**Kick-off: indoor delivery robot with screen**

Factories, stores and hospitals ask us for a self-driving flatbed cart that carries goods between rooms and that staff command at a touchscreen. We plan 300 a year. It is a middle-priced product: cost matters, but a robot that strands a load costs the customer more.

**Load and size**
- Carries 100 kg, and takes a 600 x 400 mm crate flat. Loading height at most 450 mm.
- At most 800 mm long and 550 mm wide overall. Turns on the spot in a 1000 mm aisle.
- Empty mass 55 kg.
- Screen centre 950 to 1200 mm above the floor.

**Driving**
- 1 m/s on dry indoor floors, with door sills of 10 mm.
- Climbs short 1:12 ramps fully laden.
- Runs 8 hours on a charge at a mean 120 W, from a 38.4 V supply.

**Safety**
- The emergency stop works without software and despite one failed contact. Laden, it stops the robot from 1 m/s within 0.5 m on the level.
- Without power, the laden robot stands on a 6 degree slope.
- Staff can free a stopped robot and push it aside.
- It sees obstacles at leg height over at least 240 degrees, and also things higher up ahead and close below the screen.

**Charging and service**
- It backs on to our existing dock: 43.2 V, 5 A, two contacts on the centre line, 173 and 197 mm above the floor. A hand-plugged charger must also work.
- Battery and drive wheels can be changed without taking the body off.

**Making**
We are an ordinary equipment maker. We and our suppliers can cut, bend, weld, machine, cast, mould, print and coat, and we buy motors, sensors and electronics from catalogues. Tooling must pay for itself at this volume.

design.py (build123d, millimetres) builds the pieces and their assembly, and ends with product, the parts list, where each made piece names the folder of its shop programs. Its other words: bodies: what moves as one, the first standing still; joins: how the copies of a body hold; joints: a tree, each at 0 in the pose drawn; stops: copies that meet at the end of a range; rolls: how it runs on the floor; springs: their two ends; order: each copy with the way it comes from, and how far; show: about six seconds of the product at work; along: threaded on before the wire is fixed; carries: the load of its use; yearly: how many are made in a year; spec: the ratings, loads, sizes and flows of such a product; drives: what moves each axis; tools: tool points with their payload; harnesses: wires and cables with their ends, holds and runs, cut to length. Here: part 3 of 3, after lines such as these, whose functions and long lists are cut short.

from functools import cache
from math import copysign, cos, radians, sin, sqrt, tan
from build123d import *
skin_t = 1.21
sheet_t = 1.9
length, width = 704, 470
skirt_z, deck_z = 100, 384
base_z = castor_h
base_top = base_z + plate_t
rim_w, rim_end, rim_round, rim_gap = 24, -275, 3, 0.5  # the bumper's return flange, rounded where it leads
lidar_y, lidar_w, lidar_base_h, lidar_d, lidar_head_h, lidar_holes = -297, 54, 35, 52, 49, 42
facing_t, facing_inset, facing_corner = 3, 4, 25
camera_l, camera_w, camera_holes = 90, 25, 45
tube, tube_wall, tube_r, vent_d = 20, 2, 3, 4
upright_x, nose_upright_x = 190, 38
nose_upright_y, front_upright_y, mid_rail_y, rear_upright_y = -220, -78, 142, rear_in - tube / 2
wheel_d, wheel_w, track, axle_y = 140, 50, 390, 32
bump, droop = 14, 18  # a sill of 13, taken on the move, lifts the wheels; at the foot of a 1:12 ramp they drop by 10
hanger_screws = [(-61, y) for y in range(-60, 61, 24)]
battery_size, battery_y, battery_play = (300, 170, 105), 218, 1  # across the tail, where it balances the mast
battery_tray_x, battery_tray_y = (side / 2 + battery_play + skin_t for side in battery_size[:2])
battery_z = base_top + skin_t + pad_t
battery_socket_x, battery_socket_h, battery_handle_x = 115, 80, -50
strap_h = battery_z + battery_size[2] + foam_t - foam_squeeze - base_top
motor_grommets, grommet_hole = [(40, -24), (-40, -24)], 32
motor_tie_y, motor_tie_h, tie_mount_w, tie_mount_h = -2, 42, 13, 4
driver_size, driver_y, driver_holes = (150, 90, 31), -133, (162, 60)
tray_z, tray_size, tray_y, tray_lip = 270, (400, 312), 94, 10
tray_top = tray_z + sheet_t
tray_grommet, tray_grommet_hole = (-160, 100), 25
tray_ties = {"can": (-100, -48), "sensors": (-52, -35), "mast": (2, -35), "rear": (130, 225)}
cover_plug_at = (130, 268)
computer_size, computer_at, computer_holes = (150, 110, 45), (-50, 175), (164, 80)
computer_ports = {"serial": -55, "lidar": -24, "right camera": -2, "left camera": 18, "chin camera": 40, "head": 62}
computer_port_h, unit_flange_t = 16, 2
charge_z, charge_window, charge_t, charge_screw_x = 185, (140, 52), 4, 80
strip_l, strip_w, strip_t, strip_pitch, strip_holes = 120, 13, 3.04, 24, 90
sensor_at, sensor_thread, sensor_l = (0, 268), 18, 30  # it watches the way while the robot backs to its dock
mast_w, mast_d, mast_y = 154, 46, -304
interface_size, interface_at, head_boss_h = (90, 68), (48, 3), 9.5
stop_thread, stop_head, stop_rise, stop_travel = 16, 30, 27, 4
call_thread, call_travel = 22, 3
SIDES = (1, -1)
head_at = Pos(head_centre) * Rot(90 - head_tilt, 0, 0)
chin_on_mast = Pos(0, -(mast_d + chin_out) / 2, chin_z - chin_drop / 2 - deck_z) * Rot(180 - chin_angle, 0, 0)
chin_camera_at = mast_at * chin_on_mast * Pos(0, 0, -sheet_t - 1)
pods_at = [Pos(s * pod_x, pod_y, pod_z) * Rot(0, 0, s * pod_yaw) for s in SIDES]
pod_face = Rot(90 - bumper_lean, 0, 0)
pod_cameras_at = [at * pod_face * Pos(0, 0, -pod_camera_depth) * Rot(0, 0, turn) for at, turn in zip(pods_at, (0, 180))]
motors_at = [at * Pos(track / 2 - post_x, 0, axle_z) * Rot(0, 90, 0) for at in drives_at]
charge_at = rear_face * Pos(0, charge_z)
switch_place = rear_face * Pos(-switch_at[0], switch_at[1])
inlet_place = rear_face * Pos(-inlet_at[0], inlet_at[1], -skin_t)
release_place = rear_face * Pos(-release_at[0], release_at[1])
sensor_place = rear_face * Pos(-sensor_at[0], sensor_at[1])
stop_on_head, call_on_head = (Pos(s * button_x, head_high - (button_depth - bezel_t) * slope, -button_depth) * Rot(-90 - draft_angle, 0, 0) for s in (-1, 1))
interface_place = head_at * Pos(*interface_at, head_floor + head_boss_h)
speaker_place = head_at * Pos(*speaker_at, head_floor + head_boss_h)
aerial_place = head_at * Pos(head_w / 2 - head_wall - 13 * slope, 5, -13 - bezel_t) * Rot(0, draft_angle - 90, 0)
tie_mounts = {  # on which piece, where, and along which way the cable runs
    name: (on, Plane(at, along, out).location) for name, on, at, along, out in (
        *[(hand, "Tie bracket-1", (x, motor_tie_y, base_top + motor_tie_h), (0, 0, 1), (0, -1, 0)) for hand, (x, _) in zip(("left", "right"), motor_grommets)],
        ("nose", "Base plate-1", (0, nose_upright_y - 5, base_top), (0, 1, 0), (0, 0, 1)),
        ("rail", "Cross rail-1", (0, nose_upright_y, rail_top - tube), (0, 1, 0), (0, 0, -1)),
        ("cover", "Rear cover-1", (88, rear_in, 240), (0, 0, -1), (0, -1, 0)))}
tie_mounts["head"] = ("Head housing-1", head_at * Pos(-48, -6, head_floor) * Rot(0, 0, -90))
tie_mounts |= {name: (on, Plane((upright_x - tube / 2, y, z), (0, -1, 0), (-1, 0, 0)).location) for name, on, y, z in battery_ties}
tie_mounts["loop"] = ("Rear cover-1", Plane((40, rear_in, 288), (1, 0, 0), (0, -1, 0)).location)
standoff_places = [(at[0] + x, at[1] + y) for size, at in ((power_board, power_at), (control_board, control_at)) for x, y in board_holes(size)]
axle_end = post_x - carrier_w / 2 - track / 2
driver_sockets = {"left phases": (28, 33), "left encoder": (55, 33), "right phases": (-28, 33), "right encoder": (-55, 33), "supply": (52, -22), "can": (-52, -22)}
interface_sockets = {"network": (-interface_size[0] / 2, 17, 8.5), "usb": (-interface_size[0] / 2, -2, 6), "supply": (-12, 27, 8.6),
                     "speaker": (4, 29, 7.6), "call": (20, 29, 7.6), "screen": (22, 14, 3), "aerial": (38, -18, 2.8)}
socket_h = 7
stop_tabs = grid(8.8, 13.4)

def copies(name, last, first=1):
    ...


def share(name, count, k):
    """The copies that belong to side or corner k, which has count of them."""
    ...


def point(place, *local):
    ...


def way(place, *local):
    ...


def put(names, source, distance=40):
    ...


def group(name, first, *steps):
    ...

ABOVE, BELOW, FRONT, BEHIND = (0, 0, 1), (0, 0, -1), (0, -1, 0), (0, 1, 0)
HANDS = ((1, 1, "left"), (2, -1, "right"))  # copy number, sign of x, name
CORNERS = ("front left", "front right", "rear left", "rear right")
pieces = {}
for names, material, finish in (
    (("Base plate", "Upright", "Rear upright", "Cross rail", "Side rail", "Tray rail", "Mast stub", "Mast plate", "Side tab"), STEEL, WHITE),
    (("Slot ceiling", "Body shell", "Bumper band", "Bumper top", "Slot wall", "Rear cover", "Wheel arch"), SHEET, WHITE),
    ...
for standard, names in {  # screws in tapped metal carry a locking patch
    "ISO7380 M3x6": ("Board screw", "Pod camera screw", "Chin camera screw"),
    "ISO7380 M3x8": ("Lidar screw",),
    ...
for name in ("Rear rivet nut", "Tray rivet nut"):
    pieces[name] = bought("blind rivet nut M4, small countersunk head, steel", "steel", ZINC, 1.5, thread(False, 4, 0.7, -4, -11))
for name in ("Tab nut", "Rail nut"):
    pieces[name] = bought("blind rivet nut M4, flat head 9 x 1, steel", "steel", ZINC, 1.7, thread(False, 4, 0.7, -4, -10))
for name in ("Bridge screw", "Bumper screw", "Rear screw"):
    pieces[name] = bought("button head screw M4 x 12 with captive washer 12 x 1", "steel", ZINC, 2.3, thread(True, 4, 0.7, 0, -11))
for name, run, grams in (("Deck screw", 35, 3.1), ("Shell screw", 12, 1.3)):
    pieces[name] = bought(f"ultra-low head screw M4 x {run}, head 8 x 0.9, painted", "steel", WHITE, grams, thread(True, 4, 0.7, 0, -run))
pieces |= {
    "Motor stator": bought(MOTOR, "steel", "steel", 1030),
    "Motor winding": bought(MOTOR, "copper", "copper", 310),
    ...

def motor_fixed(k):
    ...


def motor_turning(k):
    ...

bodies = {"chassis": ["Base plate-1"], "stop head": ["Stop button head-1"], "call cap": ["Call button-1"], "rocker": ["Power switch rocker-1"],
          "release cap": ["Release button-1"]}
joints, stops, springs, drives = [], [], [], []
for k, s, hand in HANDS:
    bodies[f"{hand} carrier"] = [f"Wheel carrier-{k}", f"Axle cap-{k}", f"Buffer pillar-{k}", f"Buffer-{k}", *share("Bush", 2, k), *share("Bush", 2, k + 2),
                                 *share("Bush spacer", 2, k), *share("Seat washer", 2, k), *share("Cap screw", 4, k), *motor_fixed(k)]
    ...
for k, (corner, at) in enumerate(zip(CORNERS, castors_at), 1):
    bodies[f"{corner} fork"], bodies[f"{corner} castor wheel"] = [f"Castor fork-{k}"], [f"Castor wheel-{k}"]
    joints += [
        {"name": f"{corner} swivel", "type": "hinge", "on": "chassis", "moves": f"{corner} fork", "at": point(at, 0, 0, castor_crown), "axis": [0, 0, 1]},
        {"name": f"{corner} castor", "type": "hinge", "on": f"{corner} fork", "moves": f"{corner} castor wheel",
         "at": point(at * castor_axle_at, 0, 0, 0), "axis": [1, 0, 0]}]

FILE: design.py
head_down, head_out, head_back = (way(head_at, *v) for v in ((0, -1, 0), (0, 0, 1), (0, 0, -1)))
button_out, button_in = (way(head_at * stop_on_head, 0, 0, s) for s in SIDES)
joints += [
    {"name": "stop button", "type": "slide", "on": "chassis", "moves": "stop head", "at": point(head_at * stop_on_head, 0, 0, stop_rise),
     "axis": button_in, "range": [0, stop_travel]},  # it latches, and a turn lets it go
    {"name": "call button", "type": "slide", "on": "chassis", "moves": "call cap", "at": point(head_at * call_on_head, 0, 0, 0),
     "axis": button_in, "range": [0, call_travel]},
    {"name": "release button", "type": "slide", "on": "chassis", "moves": "release cap", "at": point(release_place, 0, 0, 0),
     "axis": way(release_place, 0, 0, -1), "range": [0, call_travel]},
    {"name": "power switch", "type": "hinge", "on": "chassis", "moves": "rocker", "at": point(switch_place, 0, 0, 0),
     "axis": way(switch_place, -1, 0, 0), "range": [0, 20]}]


def joined(how, to, *names):
    return [[name, to, how] for name in names]


joins = [
    # frame: MIG fillets; the castors' nuts are projection welded
    *joined("weld", "Base plate-1", *copies("Upright", 4), *copies("Rear upright", 2), *copies("Wheel arch", 2), "Tie bracket-1", *copies("Castor nut", 16)),
    *joined("weld", "Cross rail-1", *copies("Upright", 2), *copies("Mast stub", 2)),
    *joined("weld", "Cross rail-2", *copies("Upright", 4, 3)),
    *joined("weld", "Cross rail-3", *copies("Rear upright", 2)),
    *joined("weld", "Mast plate-1", *copies("Mast stub", 2)),
    *joined("weld", "Slot ceiling-1", *copies("Upright", 4)),
    # shell, deck and mast: TIG, ground flush where it shows; the head's seat is welded from beneath before the mast's front closes it
    *joined("weld", "Bumper top-1", "Bumper band-1", "Slot wall-1", *copies("Bumper rib", 2), *copies("Weld boss", 8)),
    *joined("weld", "Bumper flange-1", "Bumper band-1", *copies("Bumper rib", 2)),  # the seam is filled and blended into the flange's round edge
    *joined("weld", "Body shell-1", "Bumper band-1", "Slot wall-1", *copies("Weld boss", 12, 9)),
    *joined("weld", "Mast channel-1", "Mast front-1", "Mast foot-1", "Head seat-1"),
    *joined("weld", "Mast front-1", "Mast foot-1"),
    *joined("weld", "Deck plate-1", *copies("Deck lug", 4)),
    *[["Deck plate-1", rail, "rests"] for rail in copies("Side rail", 2) + copies("Cross rail", 4)],
    *joined("press", "Mast foot-1", *copies("Mast dowel", 2)),
    *joined("crimp", "Slot ceiling-1", *copies("Tab nut", 2)),
    # self-clinching
    *joined("press", "Electronics tray-1", *copies("Standoff", len(standoff_places)), *copies("Computer nut", 4)),
    *[[f"Strip screw-{k + n}", f"Charge strip-{k}", "press"] for k in (1, 2) for n in (0, 2)],
    *joined("press", "Head bezel-1", *copies("Bezel insert", 4)),  # knurled and melted in
    ["Power switch-1", "Rear cover-1", "snap"],
    # held by acrylic adhesive tape, whose thickness is left out
    *[[f"Tie mount-{k}", on, "glue"] for k, (on, _) in enumerate(tie_mounts.values(), 1)],
    ["Deck facing-1", "Deck plate-1", "glue"], ["Chin window-1", "Mast front-1", "glue"], ["Touchscreen-1", "Head bezel-1", "glue"],
    ["Mast collar-1", "Mast plate-1", "glue"], ["Aerial-1", "Head housing-1", "glue"],
    ["Battery pad-1", "Battery tray-1", "glue"], *joined("glue", "Battery strap-1", *copies("Strap pad", 2)),
]
for k, s, hand in HANDS:
    joins += [
        *joined("weld", f"Side rail-{k}", *copies("Cross rail", 4)),
        *joined("weld", f"Tray rail-{k}", f"Upright-{k + 2}", f"Rear upright-{k}", f"Side tab-{k}"),
        *joined("crimp", f"Tray rail-{k}", *share("Tray rivet nut", 2, k)),
        *joined("crimp", f"Rear upright-{k}", *share("Rear rivet nut", 2, 3 - k)),
        *joined("crimp", f"Side tab-{k}", f"Tab nut-{k + 2}"),
        *joined("crimp", f"Side rail-{k}", *share("Rail nut", 2, k)),
        *[[f"Bump ring-{n}", f"Guide post-{n}", "press"] for n in (2 * k - 1, 2 * k)],
        *joined("glue", f"Camera pod-{k}", f"Bumper window-{k}", "Bumper band-1"),  # polyurethane adhesive
        [f"Light diffuser-{k}", "Body shell-1", "glue"], [f"Light board-{k}", f"Light channel-{k}", "glue"],  # tape
    ]

# Frame: its rivet nuts are set after coating
order = [{"put": ["Base plate-1"]}, put(copies("Castor nut", 16), ABOVE), put(copies("Wheel arch", 2), ABOVE), put("Tie bracket-1", ABOVE),
         put(copies("Upright", 4) + copies("Rear upright", 2), ABOVE), put("Slot ceiling-1", FRONT, 300)]
for k, s, hand in HANDS:
    order += [put(f"Tray rail-{k}", (s, 0, 0), 80), put(f"Side tab-{k}", (s, 0, 0), 80)]
order += [put(copies("Cross rail", 3), ABOVE), put("Side rail-1", ABOVE), put("Side rail-2", ABOVE), put("Cross rail-4", ABOVE),
          put(copies("Mast stub", 2), ABOVE), put("Mast plate-1", ABOVE),
          put(copies("Tray rivet nut", 4), ABOVE, 140), put(copies("Rear rivet nut", 4), BEHIND),
          *[put([f"Tab nut-{k}", f"Tab nut-{k + 2}", *share("Rail nut", 2, k)], (s, 0, 0)) for k, s, hand in HANDS], put("Mast grommet-1", BELOW)]
# Castors and drive modules
order += [put([f"Castor {part}-{k}" for part in ("plate", "fork", "wheel")], BELOW) for k in range(1, 5)]
order += [put(copies("Castor bolt", 16), BELOW, 150)]
for k, s, hand in HANDS:
    order += [
        group(f"{hand} carrier", f"Wheel carrier-{k}", put(share("Bush", 2, k + 2), ABOVE, 90), put(share("Bush spacer", 2, k), ABOVE, 60),
              put(share("Bush", 2, k), ABOVE), put(share("Seat washer", 2, k), ABOVE), put(f"Buffer pillar-{k}", ABOVE), put(f"Buffer-{k}", ABOVE)),
        # the nuts are tightened with the carrier on the posts, and the bridge's screws after its nuts
        group(f"{hand} drive module", f"Drive hanger-{k}", put(share("Guide post", 2, k), ABOVE, 120), put(share("Bump ring", 2, k), ABOVE, 220),
              put(f"@{hand} carrier", ABOVE, 200), put(share("Post nut", 2, k + 2), BELOW), put(share("Spring", 2, k), ABOVE, 110)),
        put(f"@{hand} drive module", BELOW, 260), put(share("Hanger screw", len(hanger_screws), k), BELOW, 140),
        put(f"Spring bridge-{k}", ABOVE, 260), put(share("Post nut", 2, k), ABOVE, 170), put(share("Bridge screw", 4, k), ABOVE, 260),
        # a wheel is changed from below, by the four screws of its cap
        put(motor_fixed(k) + motor_turning(k), BELOW, 150), put(f"Axle cap-{k}", BELOW, 80), put(share("Cap screw", 4, k), BELOW, 90)]
# Battery tray and electronics
order += [
    put(copies("Base grommet", 2), BELOW), put("Tie mount-3", ABOVE), put("Tie mount-4", BELOW),
    {"put": ["Motor driver-1"], "path": [[0, 0, 20], [0, 60, 0], [0, 0, 45], [0, 500, 0]]}, put(copies("Driver screw", 4), ABOVE, 260),
    {"put": ["Battery tray-1"], "path": [[0, 0, 20], [0, 400, 0]]}, put(copies("Battery tray screw", 4), ABOVE, 260), put(copies("Tie mount", 2), FRONT),
    {"put": ["Battery pad-1"], "path": [[0, 0, 30], [0, 400, 0]]}, put(copies("Tie mount", 9, 7), (-1, 0, 0)),
    group("electronics", "Electronics tray-1", put(copies("Standoff", len(standoff_places)), BELOW), put(copies("Computer nut", 4), BELOW),
          put("Tray grommet-1", ABOVE), put(["Power board-1", "Control board-1", "Computer-1"], ABOVE),
          put(copies("Board screw", len(standoff_places)), ABOVE, 60), put(copies("Computer screw", 4), ABOVE, 60)),
    {"put": ["@electronics"], "path": [[0, 0, 20], [480, 0, 0]]}, put(copies("Tray screw", 4), ABOVE, 140),
]
# Mast and head
order += [
    group("mast", "Mast channel-1", put("Mast foot-1", BELOW), put("Head seat-1", head_out, 100), put("Mast front-1", FRONT, 60),
          put(copies("Mast dowel", 2), BELOW), put("Chin window-1", way(chin_on_mast, 0, 0, 1))),
    put("Mast collar-1", ABOVE), put("@mast", ABOVE, 80), put(copies("Mast bolt", 4), BELOW),
    group("chin camera", "Depth camera-3", put("Chin bracket-1", way(chin_on_mast, 0, 0, -1)), put(copies("Chin camera screw", 2), way(chin_on_mast, 0, 0, -1))),
    group("head", "Head housing-1", put(["Stop button body-1", "Stop button head-1"], button_out), put(["Call button body-1", "Call button-1"], button_out),
          *[{"put": [name], "path": [way(head_at * stop_on_head, 0, 0, -35), way(head_at, 0, 0, 60)]} for name in ("Stop button nut-1", "Stop button contacts-1", "Call button nut-1")],
          put("Speaker-1", head_out, 60), put(copies("Speaker screw", 4), head_out, 60), put("Aerial-1", head_out, 60),
          put("Tie mount-6", head_out, 60), put("@chin camera", head_out, 60), put(copies("Chin bracket screw", 2), head_out, 60)),
    put("@head", ABOVE, 150), put(copies("Head clamp", 2), head_out, 70), put(copies("Head screw", 4), head_out, 70),
    put("Interface board-1", head_out, 70), put(copies("Interface screw", 4), head_out, 70),
    group("bezel", "Head bezel-1", put(copies("Bezel insert", 4), head_back), put("Touchscreen-1", head_out)),
    put("@bezel", head_out, 60), put(copies("Bezel screw", 4), head_back, 90),
]
# Shell, with its lights and cameras
fittings = []
for k, s, hand in HANDS:
    face = pods_at[k - 1] * pod_face
    order += [group(f"{hand} light", f"Light channel-{k}", put(f"Light board-{k}", (s, 0, 0))),
              group(f"{hand} pod", f"Camera pod-{k}", put(f"Bumper window-{k}", way(face, 0, 0, 1))),
              group(f"{hand} camera", f"Depth camera-{k}", put(f"Pod bracket-{k}", way(face, 0, 0, -1)), put(share("Pod camera screw", 2, k), way(face, 0, 0, -1)))]
    fittings += [put(f"Light diffuser-{k}", (-s, 0, 0)), put(f"@{hand} light", (-s, 0, 0)), put(share("Light screw", 2, k), (-s, 0, 0)),
                 {"put": [f"@{hand} pod"], "path": [way(pods_at[k - 1], 0, rim_w + 2, 0), [0, 0, -60]]},
                 put(f"@{hand} camera", way(face, 0, 0, -1), 120), put(share("Pod screw", 2, k), BELOW, 60)]
order += [
    group("bumper", "Bumper top-1", put(copies("Weld boss", 8), BELOW), put("Slot wall-1", ABOVE), put("Bumper band-1", BELOW),
          put(copies("Bumper rib", 2), BELOW, 60), put("Bumper flange-1", BELOW)),
    group("shell", "Body shell-1", put(copies("Weld boss", 10, 9), (-1, 0, 0)), put(copies("Weld boss", 12, 11), (1, 0, 0)), put("@bumper", FRONT, 320), *fittings),
    {"put": ["@shell"], "path": [[0, 0, 1], [0, -750, 0]]}, put(copies("Bumper screw", 4), BELOW, 150),
    put(copies("Shell screw", 2), (1, 0, 0)), put(copies("Shell screw", 4, 3), (-1, 0, 0)),
    group("lidar", "Lidar bracket-1", put("Lidar-1", ABOVE), put(copies("Lidar screw", 4), BELOW)),
    put("@lidar", BELOW, 200), put(copies("Lidar bracket screw", 2), BELOW, 140),
]
# Battery, rear cover and deck go in last. For service the cover comes off first, on its loop of cable, and the pack's plug lies right behind it;
# the deck, over the fuses, is then pushed up from below through the rear opening.
order += [
    put("Battery-1", BEHIND, 400),
    group("strap", "Battery strap-1", put(copies("Strap pad", 2), BELOW, 130)),
    # the strap's tongue is hooked in first, and its tail swung down
    put("@strap", BEHIND, 400) | {"turn": {"at": [0, battery_y - battery_tray_y, base_top + strap_h + sheet_t], "axis": [1, 0, 0], "angle": 2}},
    put(copies("Strap screw", 2), ABOVE, 260),
    *[group(f"strip {k}", f"Charge strip-{k}", put([f"Strip screw-{k}", f"Strip screw-{k + 2}"], BEHIND)) for k in (1, 2)],
    group("charge block", "Charge block-1", put("@strip 1", BEHIND), put("@strip 2", BEHIND),
          put(copies("Strip nut", 4), FRONT), put(copies("Terminal nut", 2), FRONT)),
    group("rear", "Rear cover-1", put(["Tie mount-5", "Tie mount-10"], FRONT), put("@charge block", FRONT),
          put(copies("Block screw", 2), BEHIND), put(copies("Block nut", 2), FRONT),
          put(["Power switch-1", "Power switch rocker-1"], BEHIND), put("Charge inlet-1", FRONT), put("Charge inlet nut-1", BEHIND),
          put(["Release button body-1", "Release button-1"], BEHIND), put("Release button nut-1", FRONT),
          put("Rear sensor-1", BEHIND), put("Rear sensor nut-1", FRONT)),
    put("@rear", BEHIND, 60), put(copies("Rear screw", 4), BEHIND),
    group("deck", "Deck plate-1", put(copies("Deck lug", 4), BELOW), *[put(share("Lug grommet", 2, k), (s, 0, 0)) for k, s, hand in HANDS], put("Deck facing-1", ABOVE)),
    {"put": ["@deck"], "path": [[0, 0, 35], [0, 720, 0]]}, *[put(share("Deck screw", 2, k), (s, 0, 0)) for k, s, hand in HANDS],
]


# ---------------------------------------------------------------- wiring
# Rails
#   BAT+    38.4 V from the pack, 20 A fuse; charged at 43.2 V 5 A from strips or inlet, through two diodes each and a 7.5 A fuse
#   DRIVE+  38.4 V, 10 A and 16 A peak, through two DC relays in series (20 A, 200 V); before the second closes, a third charges the driver by a resistor
#   BRAKE+  38.4 V 0.5 A, 1 A fuse: the two brake coils of 10 W
#   ON      38.4 V 1.3 A, through a 5 A fuse and the power switch to the 12 V 5 A converter
#   +12V    computer 2.2 A, with the three cameras on its USB 5 V
#   AUX12V  3 A fuse: head 0.8 A, relays and rear sensor 0.2 A, control board with lidar and lights 0.6 A; the control board makes 5 V and 3.3 V of it
# Loads and inputs
#   hub motors, their encoders, Hall sensors and thermistors: motor driver, by the motor leads; the driver: control board, by CAN
#   brakes: power board, by the motor leads; they lift only while the controller asks, and both stop contacts are shut or the release button is held
#   release button (Cover, Rear): it drops the first relay without software, so that nothing drives while it is shut. The controller reads it and the
#     brakes' return, and lifts only at a fresh press at rest; switched off, the robot stays braked
#   stop button (Stop lead, Mast): one contact feeds the first relay, the other the second and third, and each one of the brakes' switches; either cuts
#     the drives and closes the brakes at once, without software; the controller reads both and the rail between the relays, and starts again only at a touch
#   lidar: computer by Ethernet, 12 V from the control board; bumper cameras: computer by USB (Sensors)
#   chin camera and interface board: computer by USB and Ethernet (Mast); rear sensor: control board, by way of the power board (Cover, Rear, Board link)
#   call button, speaker, screen and aerial: interface board; side lights: control board (Lights)

def end(on, by, at, out, row=(1, 0, 0), **more):
    return {"on": on, "by": by, "at": list(at), "out": list(out), "row": list(row), **more}


def header(board, reference, **more):
    return {"board": board, "ref": reference, **more}


def hold(at, along, **by):
    return {"at": list(at), "along": list(along), **by}

def driver_end(name, by, **more):
    x, y = driver_sockets[name]
    return end("Motor driver-1", by, (x, driver_y + y, base_top + driver_size[2] + socket_h), ABOVE, **more)


def computer_end(name, by):
    return end("Computer-1", by, (computer_at[0] + computer_ports[name], computer_at[1] - computer_size[1] / 2, tray_top + computer_port_h), FRONT, keyed="labels")


def interface_end(name, by, out=(0, 0, 1), row=(1, 0, 0), **more):
    return end("Interface board-1", by, point(interface_place, *interface_sockets[name]), way(head_at, *out), way(head_at, *row), **more)


def stop_end(tab):
    return end("Stop button contacts-1", "solder", point(head_at * stop_on_head, *stop_tabs[tab], -34), head_down)


def stop_plug(side, mate):
    """One half of the plug pair behind the screen."""
    return {"by": "JST SM 4", "at": point(head_at, -68, 20, -26), "out": way(head_at, side, 0, 0), "row": head_out, "mates": mate}


def cover_plug(side, mate, **more):
    """One half of the plug pair behind the rear cover."""
    return {"by": "Mini-Fit 2x6", "at": [*cover_plug_at, tray_top + 9], "out": [0, side, 0], "row": [1, 0, 0], "mates": mate, "keyed": LIVE, **more}


def tray_tie(name, bundle_d):
    return hold((*tray_ties[name], tray_top + bundle_d / 2), BEHIND, tie="Electronics tray-1")


def mount_tie(name, bundle_d):
    at = tie_mounts[name][1]
    return hold(point(at, 0, 0, tie_mount_h + bundle_d / 2), way(at, 1, 0, 0), tie=f"Tie mount-{list(tie_mounts).index(name) + 1}")


def in_head(*local):
    return point(head_at, *local)


def pin_to_pin(first, second, size, *wires):
    """Wires (net, colour, amps) from pin 1 onward."""
    return [[net, f"{first}.{pin}", f"{second}.{pin}", f"{size} {colour}", amps] for pin, (net, colour, amps) in enumerate(wires, 1)]


def cores(*wires):
    return [[net, str(pin), str(pin), colour, amps] for pin, (net, colour, amps) in enumerate(wires, 1)]


def lead(name, after, first, second, via, cover=None, **more):
    """A harness from end a to end b."""
    run = ["a", *via, "b"]
    return {"name": name, "after": after, "ends": {"a": first, "b": second}, "runs": [{"via": run, "cover": cover} if cover else run], **more}


def usb(first, second):
    return {"kind": "USB cable", "d": 3.8, "from": first, "to": second, "amps": 0.4}


def network(first, second):
    return {"kind": "Cat6 slim patch cable", "d": 3.8, "from": first, "to": second}


POWER, CONTROL = "Power board-1", "Control board-1"
LIVE = "sockets on the live side, pins on the other"
STOP_WIRES = (("AUX12V", "orange", 0.05), ("STOPA", "yellow", 0.05), ("AUX12V", "brown", 0.1), ("STOPB", "white", 0.1))
COVER_WIRES = (  # net, pin of the power board, pin on the cover, wire, amps
    ("DOCK+", "power.1", "plus strip.1", "AWG18 red", 5), ("INLET+", "power.2", "inlet.1", "AWG18 orange", 5),
    ("GND", "power.3", "minus strip.1", "AWG18 black", 5), ("GND", "power.4", "inlet.2", "AWG18 black", 5),
    ("SWITCH", "power.5", "switch.1", "AWG18 brown", 1.3), ("ON", "power.6", "switch.2", "AWG18 white", 1.3),
    ("AUX12V", "signals.1", "sensor.1", "AWG24 brown", 0.03), ("ECHO", "signals.2", "sensor.2", "AWG24 white", 0.01),
    ("GND", "signals.3", "sensor.3", "AWG24 blue", 0.03),
    ("AUX12V", "signals.4", "release.1", "AWG24 red", 0.01), ("FREE", "signals.5", "release.2", "AWG24 pink", 0.01))
harnesses = [
    lead("Battery lead", "@electronics",
         end("Battery-1", "XT60", (battery_socket_x, battery_y + battery_size[1] / 2 + socket_h, battery_z + battery_socket_h), BEHIND, keyed=LIVE, after="Strap screw-1"),
         header(POWER, "J1", keyed=LIVE),
         [195, [136, 343, 230], [163, 322, 238], [170, 265, 250], "rear", 140, "middle", 145, "front", 275, [150, -125, 248], [100, -125, 290], [84, -55, 338]], "braid",
         holds={name: mount_tie(f"battery {name}", 10) for name in ("rear", "middle", "front")},
         wires=pin_to_pin("a", "b", "AWG12 silicone", ("GND", "black", 11.5), ("BAT+", "red", 11.5))),
    lead("Drive supply", "@electronics", header(POWER, "J2", keyed=LIVE), driver_end("supply", "XT60", keyed=LIVE),
         [275, [134, -50, 338], [110, -100, 315], [60, -150, 230]],
         wires=pin_to_pin("a", "b", "AWG12 silicone", ("GND", "black", 10), ("DRIVE+", "red", 10))),
    lead("CAN", "@electronics", header(CONTROL, "J2"), driver_end("can", "JST XH 3"), [55, [-105, -33, 298], "tray", 175, [-88, -100, 265], [-60, -150, 210]], "twisted",
         holds={"tray": tray_tie("can", 4.5)}, wires=pin_to_pin("a", "b", "AWG24", ("CANH", "yellow", 0.05), ("CANL", "green", 0.05), ("GND", "black", 0.05))),
    lead("Board link", "@electronics", header(POWER, "J6"), header(CONTROL, "J1"), [215, [50, 70, 318], [-15, 50, 325], [-82, 35, 318]], "braid",
         wires=pin_to_pin("a", "b", "AWG24", ("RUNA", "white", 0.01), ("RUNB", "grey", 0.01), ("LIVE", "orange", 0.01), ("LIFT", "violet", 0.01),
                          ("RANGE", "green", 0.01), ("SCL", "yellow", 0.01), ("SDA", "blue", 0.01), ("GND", "black", 0.6), ("AUX12V", "red", 0.6),
                          ("SHUT", "brown", 0.01), ("HELD", "pink", 0.01))),
    lead("Computer supply", "@electronics", header(POWER, "J4"),
         end("Computer-1", "pluggable 5.08 2", (computer_at[0] + computer_size[0] / 2 + socket_h, computer_at[1], tray_top + computer_port_h + 6), (1, 0, 0), BEHIND),
         [110, [80, 130, 315], [70, 168, 300]], "twisted", wires=pin_to_pin("a", "b", "AWG18", ("+12V", "red", 2.2), ("GND", "black", 2.2))),
    lead("Control USB", "@electronics", header(CONTROL, "J3"), computer_end("serial", "USB-A"), [195, [-112, 40, 325], [-125, 10, 322], [-128, 25, 298], [-115, 70, 292]],
         cables=[usb("a", "b") | {"cores": cores(("VBUS", "red", 0.01), ("D-", "white", 0.01), ("D+", "green", 0.01), ("GND", "black", 0.01))}]),
    lead("Speaker lead", "Interface board-1", end("Speaker-1", "lead", point(speaker_place, 12, -12, 6), way(head_at, 1, -1, 0), head_out),
         interface_end("speaker", "JST PH 2"), [55, in_head(30, 42, -20), in_head(46, 36, -13)], "twisted",
         wires=pin_to_pin("a", "b", "AWG26", ("SPK+", "red", 0.5), ("SPK-", "black", 0.5))),
    lead("Call lead", "Interface board-1", end("Call button body-1", "solder", point(head_at * call_on_head, 0, 0, -30), head_down, pitch=8),
         interface_end("call", "JST PH 3"), [45, in_head(54, 43, -18), in_head(64, 36, -13)],
         wires=pin_to_pin("a", "b", "AWG26", ("CALL", "green", 0.01), ("GND", "black", 0.01))),
    {"name": "Stop lead", "after": "Stop button contacts-1",  # soldered to the contact block on the bench
     "ends": {"plug": stop_plug(-1, "Mast.stop"), **{f"tab {tab}": stop_end(tab) for tab in range(4)}},
     "runs": [[f"tab {tab}", 80, in_head(-62, 40, -24), in_head(-92, 32, -26), "plug"] for tab in range(4)],
     "wires": [[net, f"tab {tab}.1", f"plug.{tab + 1}", f"AWG24 {colour}", amps] for tab, (net, colour, amps) in enumerate(STOP_WIRES)]},
    lead("Aerial lead", "Interface board-1", end("Aerial-1", "lead", point(aerial_place, 0, 13, 2), head_down),
         interface_end("aerial", "U.FL", exit=head_down), [90, in_head(94, -25, -16), in_head(90, -36, -25)],
         cables=[{"kind": "coax", "d": 1.13, "from": "a", "to": "b"}]),
    lead("Screen cable", "Interface board-1", interface_end("screen", "FFC 36", (0, -1, 0)),
         end("Touchscreen-1", "FFC 36", in_head(interface_at[0] + interface_sockets["screen"][0], interface_at[1] + interface_sockets["screen"][1], -8.5), head_down),
         [105, in_head(70, -15, -29), in_head(70, -28, -20), in_head(70, -15, -10)], cables=[{"kind": "FFC 36-way 0.5 pitch", "d": 0.3, "from": "a", "to": "b"}]),
]

for k, s, hand in HANDS:
    gx, gy = motor_grommets[k - 1]
    signals = (("+5V", "red"), ("0V", "black"), ("HALL U", "yellow"), ("HALL V", "green"), ("HALL W", "blue"), ("A", "white"), ("B", "grey"),
               ("NTC+", "orange"), ("NTC-", "brown"))
    harnesses.append({
        "name": f"{hand.capitalize()} motor", "after": "Tie mount-1",
        "ends": {"motor": end(f"Motor stator-{k}", "lead", point(motors_at[k - 1], 0, 0, axle_end), (-s, 0, 0), BEHIND, pitch=0.5),  # a round bundle
                 "phases": driver_end(f"{hand} phases", "MR30", keyed="labels"), "encoder": driver_end(f"{hand} encoder", "JST PH 9", keyed="labels"),
                 "brake": header(POWER, f"J{6 + k}", after="@electronics")},
        "holds": {"tie": mount_tie(hand, 7.5), "fork": hold((gx, -62, 222), FRONT)},
        "runs": [{"via": ["motor", 205, [s * 72, 28, 64], [s * 45, -5, 82], [gx, gy + 4, base_z], "tie", 90, [gx, -22, 212], "fork"], "cover": "braid"},
                 ["fork", 65, "phases"], ["fork", 70, "encoder"], {"via": ["fork", (175, 230)[k - 1], [s * 30 + 40, -88, 240], [108 + s * 6, -75, 295], "brake"], "cover": "twisted"}],
        "wires": pin_to_pin("motor", "phases", "AWG16 silicone", *[(f"{hand} {net}", colour, 7) for net, colour in (("U", "yellow"), ("V", "green"), ("W", "blue"))])
                 + [[f"{hand} {net}", f"motor.{pin + 3}", f"encoder.{pin}", f"AWG28 flex {colour}", 0.05] for pin, (net, colour) in enumerate(signals, 1)]
                 + [[net, f"motor.{pin + 12}", f"brake.{pin}", f"AWG24 flex {colour}", 0.25] for pin, (net, colour) in enumerate((("BRAKE+", "violet"), ("BRAKE-", "pink")), 1)]})


def camera_end(k, at):
    return end(f"Depth camera-{k}", "lead", point(at, -camera_l / 2, 0, -camera_w / 2), way(at, -1, 0, 0), way(at, 0, 1, 0))


def lidar_end(x):
    return end("Lidar-1", "lead", (x, lidar_y + lidar_w / 2, base_top + 7), BEHIND)


def strip_end(k, side):
    return end(f"Strip screw-{k}", "ring M3", point(charge_at, -strip_holes / 2, side * strip_pitch / 2, -skin_t - charge_t - 2.4), (1, 0, 0), FRONT)


harnesses += [
    {"name": "Sensors", "after": "@lidar",
     "ends": {"left": camera_end(1, pod_cameras_at[0]), "right": camera_end(2, pod_cameras_at[1]), "lidar data": lidar_end(4), "lidar supply": lidar_end(-4),
              "left port": computer_end("left camera", "USB-A"), "right port": computer_end("right camera", "USB-A"),
              "lidar port": computer_end("lidar", "RJ45"), "supply": header(CONTROL, "J4")},
     "holds": {"nose": mount_tie("nose", 10), "upright": hold((-nose_upright_x, nose_upright_y + tube / 2 + 5.5, 240), ABOVE, tie="Upright-2"),
               "tray": tray_tie("sensors", 10)},
     "runs": [*[[hand, 148, [s * 57, -298, 130], [s * 55, -271, 138], [s * 36, -260, 139], [s * 10, -252, 140], "nose"] for k, s, hand in HANDS],
              ["lidar data", 47, "nose"], ["lidar supply", 47, "nose"],
              {"via": ["nose", 130, [-8, -195, 168], "upright", 210, [-42, -175, 285], "tray"], "cover": "spiral"},
              ["tray", 140, "left port"], ["tray", 136, [-52, 30, 298], "right port"], ["tray", 140, "lidar port"], ["tray", 110, [-62, 2, 295], [-80, 8, 315], "supply"]],
     "cables": [usb("left", "left port"), usb("right", "right port"), network("lidar data", "lidar port"),
                {"kind": "2x0.25 cable", "d": 3.2, "from": "lidar supply", "to": "supply", "cores": cores(("GND", "black", 0.25), ("AUX12V", "red", 0.25))}]},
    {"name": "Mast", "after": "Interface board-1",
     "ends": {"network": interface_end("network", "RJ45", (-1, 0, 0), (0, 1, 0)), "supply": interface_end("supply", "JST XH 2"),
              "stop": stop_plug(1, "Stop lead.plug"), "camera": camera_end(3, chin_camera_at),
              "head port": computer_end("head", "RJ45"), "camera port": computer_end("chin camera", "USB-A"), "power": header(POWER, "J5")},
     "holds": {"head": mount_tie("head", 6), "chin": hold((-42, mast_y, 920), BELOW),
               "rail": mount_tie("rail", 8.5), "tray": tray_tie("mast", 9)},
     "runs": [["network", 47, in_head(-41, 15, -29), "head"], ["supply", 120, in_head(22, 32, -14), in_head(-25, 20, -16), "head"],
              ["stop", 38, in_head(-46, 12, -30), "head"], ["head", 150, "chin"], ["camera", 120, [-68, -320, 990], "chin"],
              # its slack is drawn down past the rail's tie, so that it lies on the grommet and not on the foot's edge
              {"via": ["chin", 636, [-10, mast_y, 600], [0, mast_y, deck_z], [0, -270, 342], "rail", 234, [8, -130, 305], "tray"], "cover": "spiral"},
              ["tray", 140, "head port"], ["tray", 140, "camera port"], ["tray", 135, [25, 15, 295], [52, 45, 308], "power"]],
     "wires": [*pin_to_pin("power", "supply", "AWG22", ("GND", "black", 0.8), ("AUX12V", "red", 0.8)),
               *[[net, f"power.{pin + 2}", f"stop.{pin}", f"AWG24 {colour}", amps] for pin, (net, colour, amps) in enumerate(STOP_WIRES, 1)]],
     "cables": [network("network", "head port"), usb("camera", "camera port")]},
    {"name": "Lights", "after": "Computer screw-1",
     "ends": {"control": header(CONTROL, "J5"), "left": header("Light board-1", "J1", after="@shell"), "right": header("Light board-2", "J1", after="@shell")},
     "holds": {"fork": hold((*tray_grommet, 250), BELOW),
               **{name: hold((x, tray_grommet[1], tray_z - 1.6), (1, 0, 0), by="tape", on="Electronics tray-1") for name, x in (("near", -90), ("middle", 20), ("far", 130))}},
     "runs": [["control", 110, [-150, 75, 308], [*tray_grommet, tray_z + 8], "fork"],
              {"via": ["fork", 115, [-175, 125, 195], "right"], "cover": "twisted"},
              {"via": ["fork", 95, [-142, 100, 235], "near", 112, "middle", 112, "far", 150, [168, 112, 235], [180, 132, 188], "left"], "cover": "twisted"}],
     "wires": [[net, f"control.{2 * k - 2 + pin}", f"{hand}.{pin}", f"AWG24 {colour}", 0.17] for k, s, hand in HANDS
               for pin, (net, colour) in enumerate((("LIGHTS", "blue"), ("AUX12V", "red")), 1)]},
    {"name": "Rear", "after": "@electronics",
     "ends": {"power": header(POWER, "J3"), "signals": header(POWER, "J9"), "plug": cover_plug(-1, "Cover.plug")},
     "holds": {"tray": tray_tie("rear", 8)},
     "runs": [{"via": ["power", 150, [116, 135, 322], [126, 185, 285], "tray"], "cover": "braid"},
              ["signals", 190, [72, 118, 328], [118, 180, 290], "tray"], ["tray", 36, "plug"]],
     "wires": [[net, board, f"plug.{pin}", wire, amps] for pin, (net, board, _, wire, amps) in enumerate(COVER_WIRES, 1)]},
    {"name": "Cover", "after": "Rear sensor nut-1",  # on its loop the cover stands on the floor 200 behind the robot, still plugged in
     "ends": {"plug": cover_plug(1, "Rear.plug", after="@rear"), "plus strip": strip_end(3, 1), "minus strip": strip_end(4, -1),
              "switch": end("Power switch-1", "spade 4.8", point(switch_place, 0, 0, -22), FRONT, ABOVE, pitch=7),
              "inlet": end("Charge inlet-1", "solder", point(inlet_place, 0, 0, -12), FRONT, pitch=7.6),
              "sensor": end("Rear sensor-1", "lead", point(sensor_place, 0, 0, -sensor_l), FRONT),
              "release": end("Release button body-1", "spade 2.8", point(release_place, 0, 0, -30), FRONT, pitch=8)},
     "holds": {"loop": mount_tie("loop", 8.5), "cover": mount_tie("cover", 4)},
     "runs": [{"via": ["plug", 370, [108, 304, 274], [60, 272, 272], [-30, 266, 280], [-72, 302, 286], [-35, 338, 288], "loop"], "cover": "braid"},
              ["loop", 135, [90, 330, 292], [108, 300, 305], "switch"], ["loop", 85, [68, 328, 292], [78, 312, 308], "inlet"],
              ["loop", 105, [72, 322, 288], [68, 290, 304], "release"], ["loop", 135, [72, 328, 276], [45, 298, 268], [12, 300, 268], "sensor"],
              ["loop", 80, "cover"], ["cover", 68, "plus strip"], ["cover", 95, [92, 334, 190], "minus strip"]],
     "wires": [[net, f"plug.{pin}", part, wire, amps] for pin, (net, _, part, wire, amps) in enumerate(COVER_WIRES, 1)]},
]


product = {
    "name": "Flatbed delivery robot with screen",
    "yearly": 300,
    "pieces": pieces,
    "bodies": bodies,
    "joins": joins,
    "joints": joints,
    "stops": stops,
    "springs": springs,
    "drives": drives,
    "rolls": {"along": [0, -1, 0], "wheels": [[f"{hand} drive", f"Motor tyre-{k}"] for k, s, hand in HANDS]
              + [[f"{corner} castor", f"Castor wheel-{k}"] for k, corner in enumerate(CORNERS, 1)]},
    "tools": [{"on": "Deck facing-1", "at": [0, axle_y, deck_z + facing_t], "payload_kg": 100}],
    "carries": [{"on": ["Deck facing-1"], "newtons": 981}],
    "harnesses": harnesses,
    "order": order,
    "show": [
        {"move": {"power switch": 20, "call button": call_travel}, "seconds": 0.4},
        {"light": True, "move": {"call button": 0}, "seconds": 0.4},
        {"move": {"roll": 350}, "seconds": 1.2},
        {"move": {"roll": 450, "left suspension": bump, "right suspension": bump}, "seconds": 0.4},
        {"move": {"roll": 550, "left suspension": 0, "right suspension": 0}, "seconds": 0.4},
        {"move": {"roll": 470, **{f"{corner} swivel": 180 for corner in CORNERS}}, "seconds": 1},
        {"move": {"roll": 0}, "seconds": 1.8},
        {"move": {"stop button": stop_travel}, "seconds": 0.4},
    ],
    "spec": {"size": [length, width, None], "grams": 55000, "volts": 38.4, "watts": 120, "run_hours": 8},
}
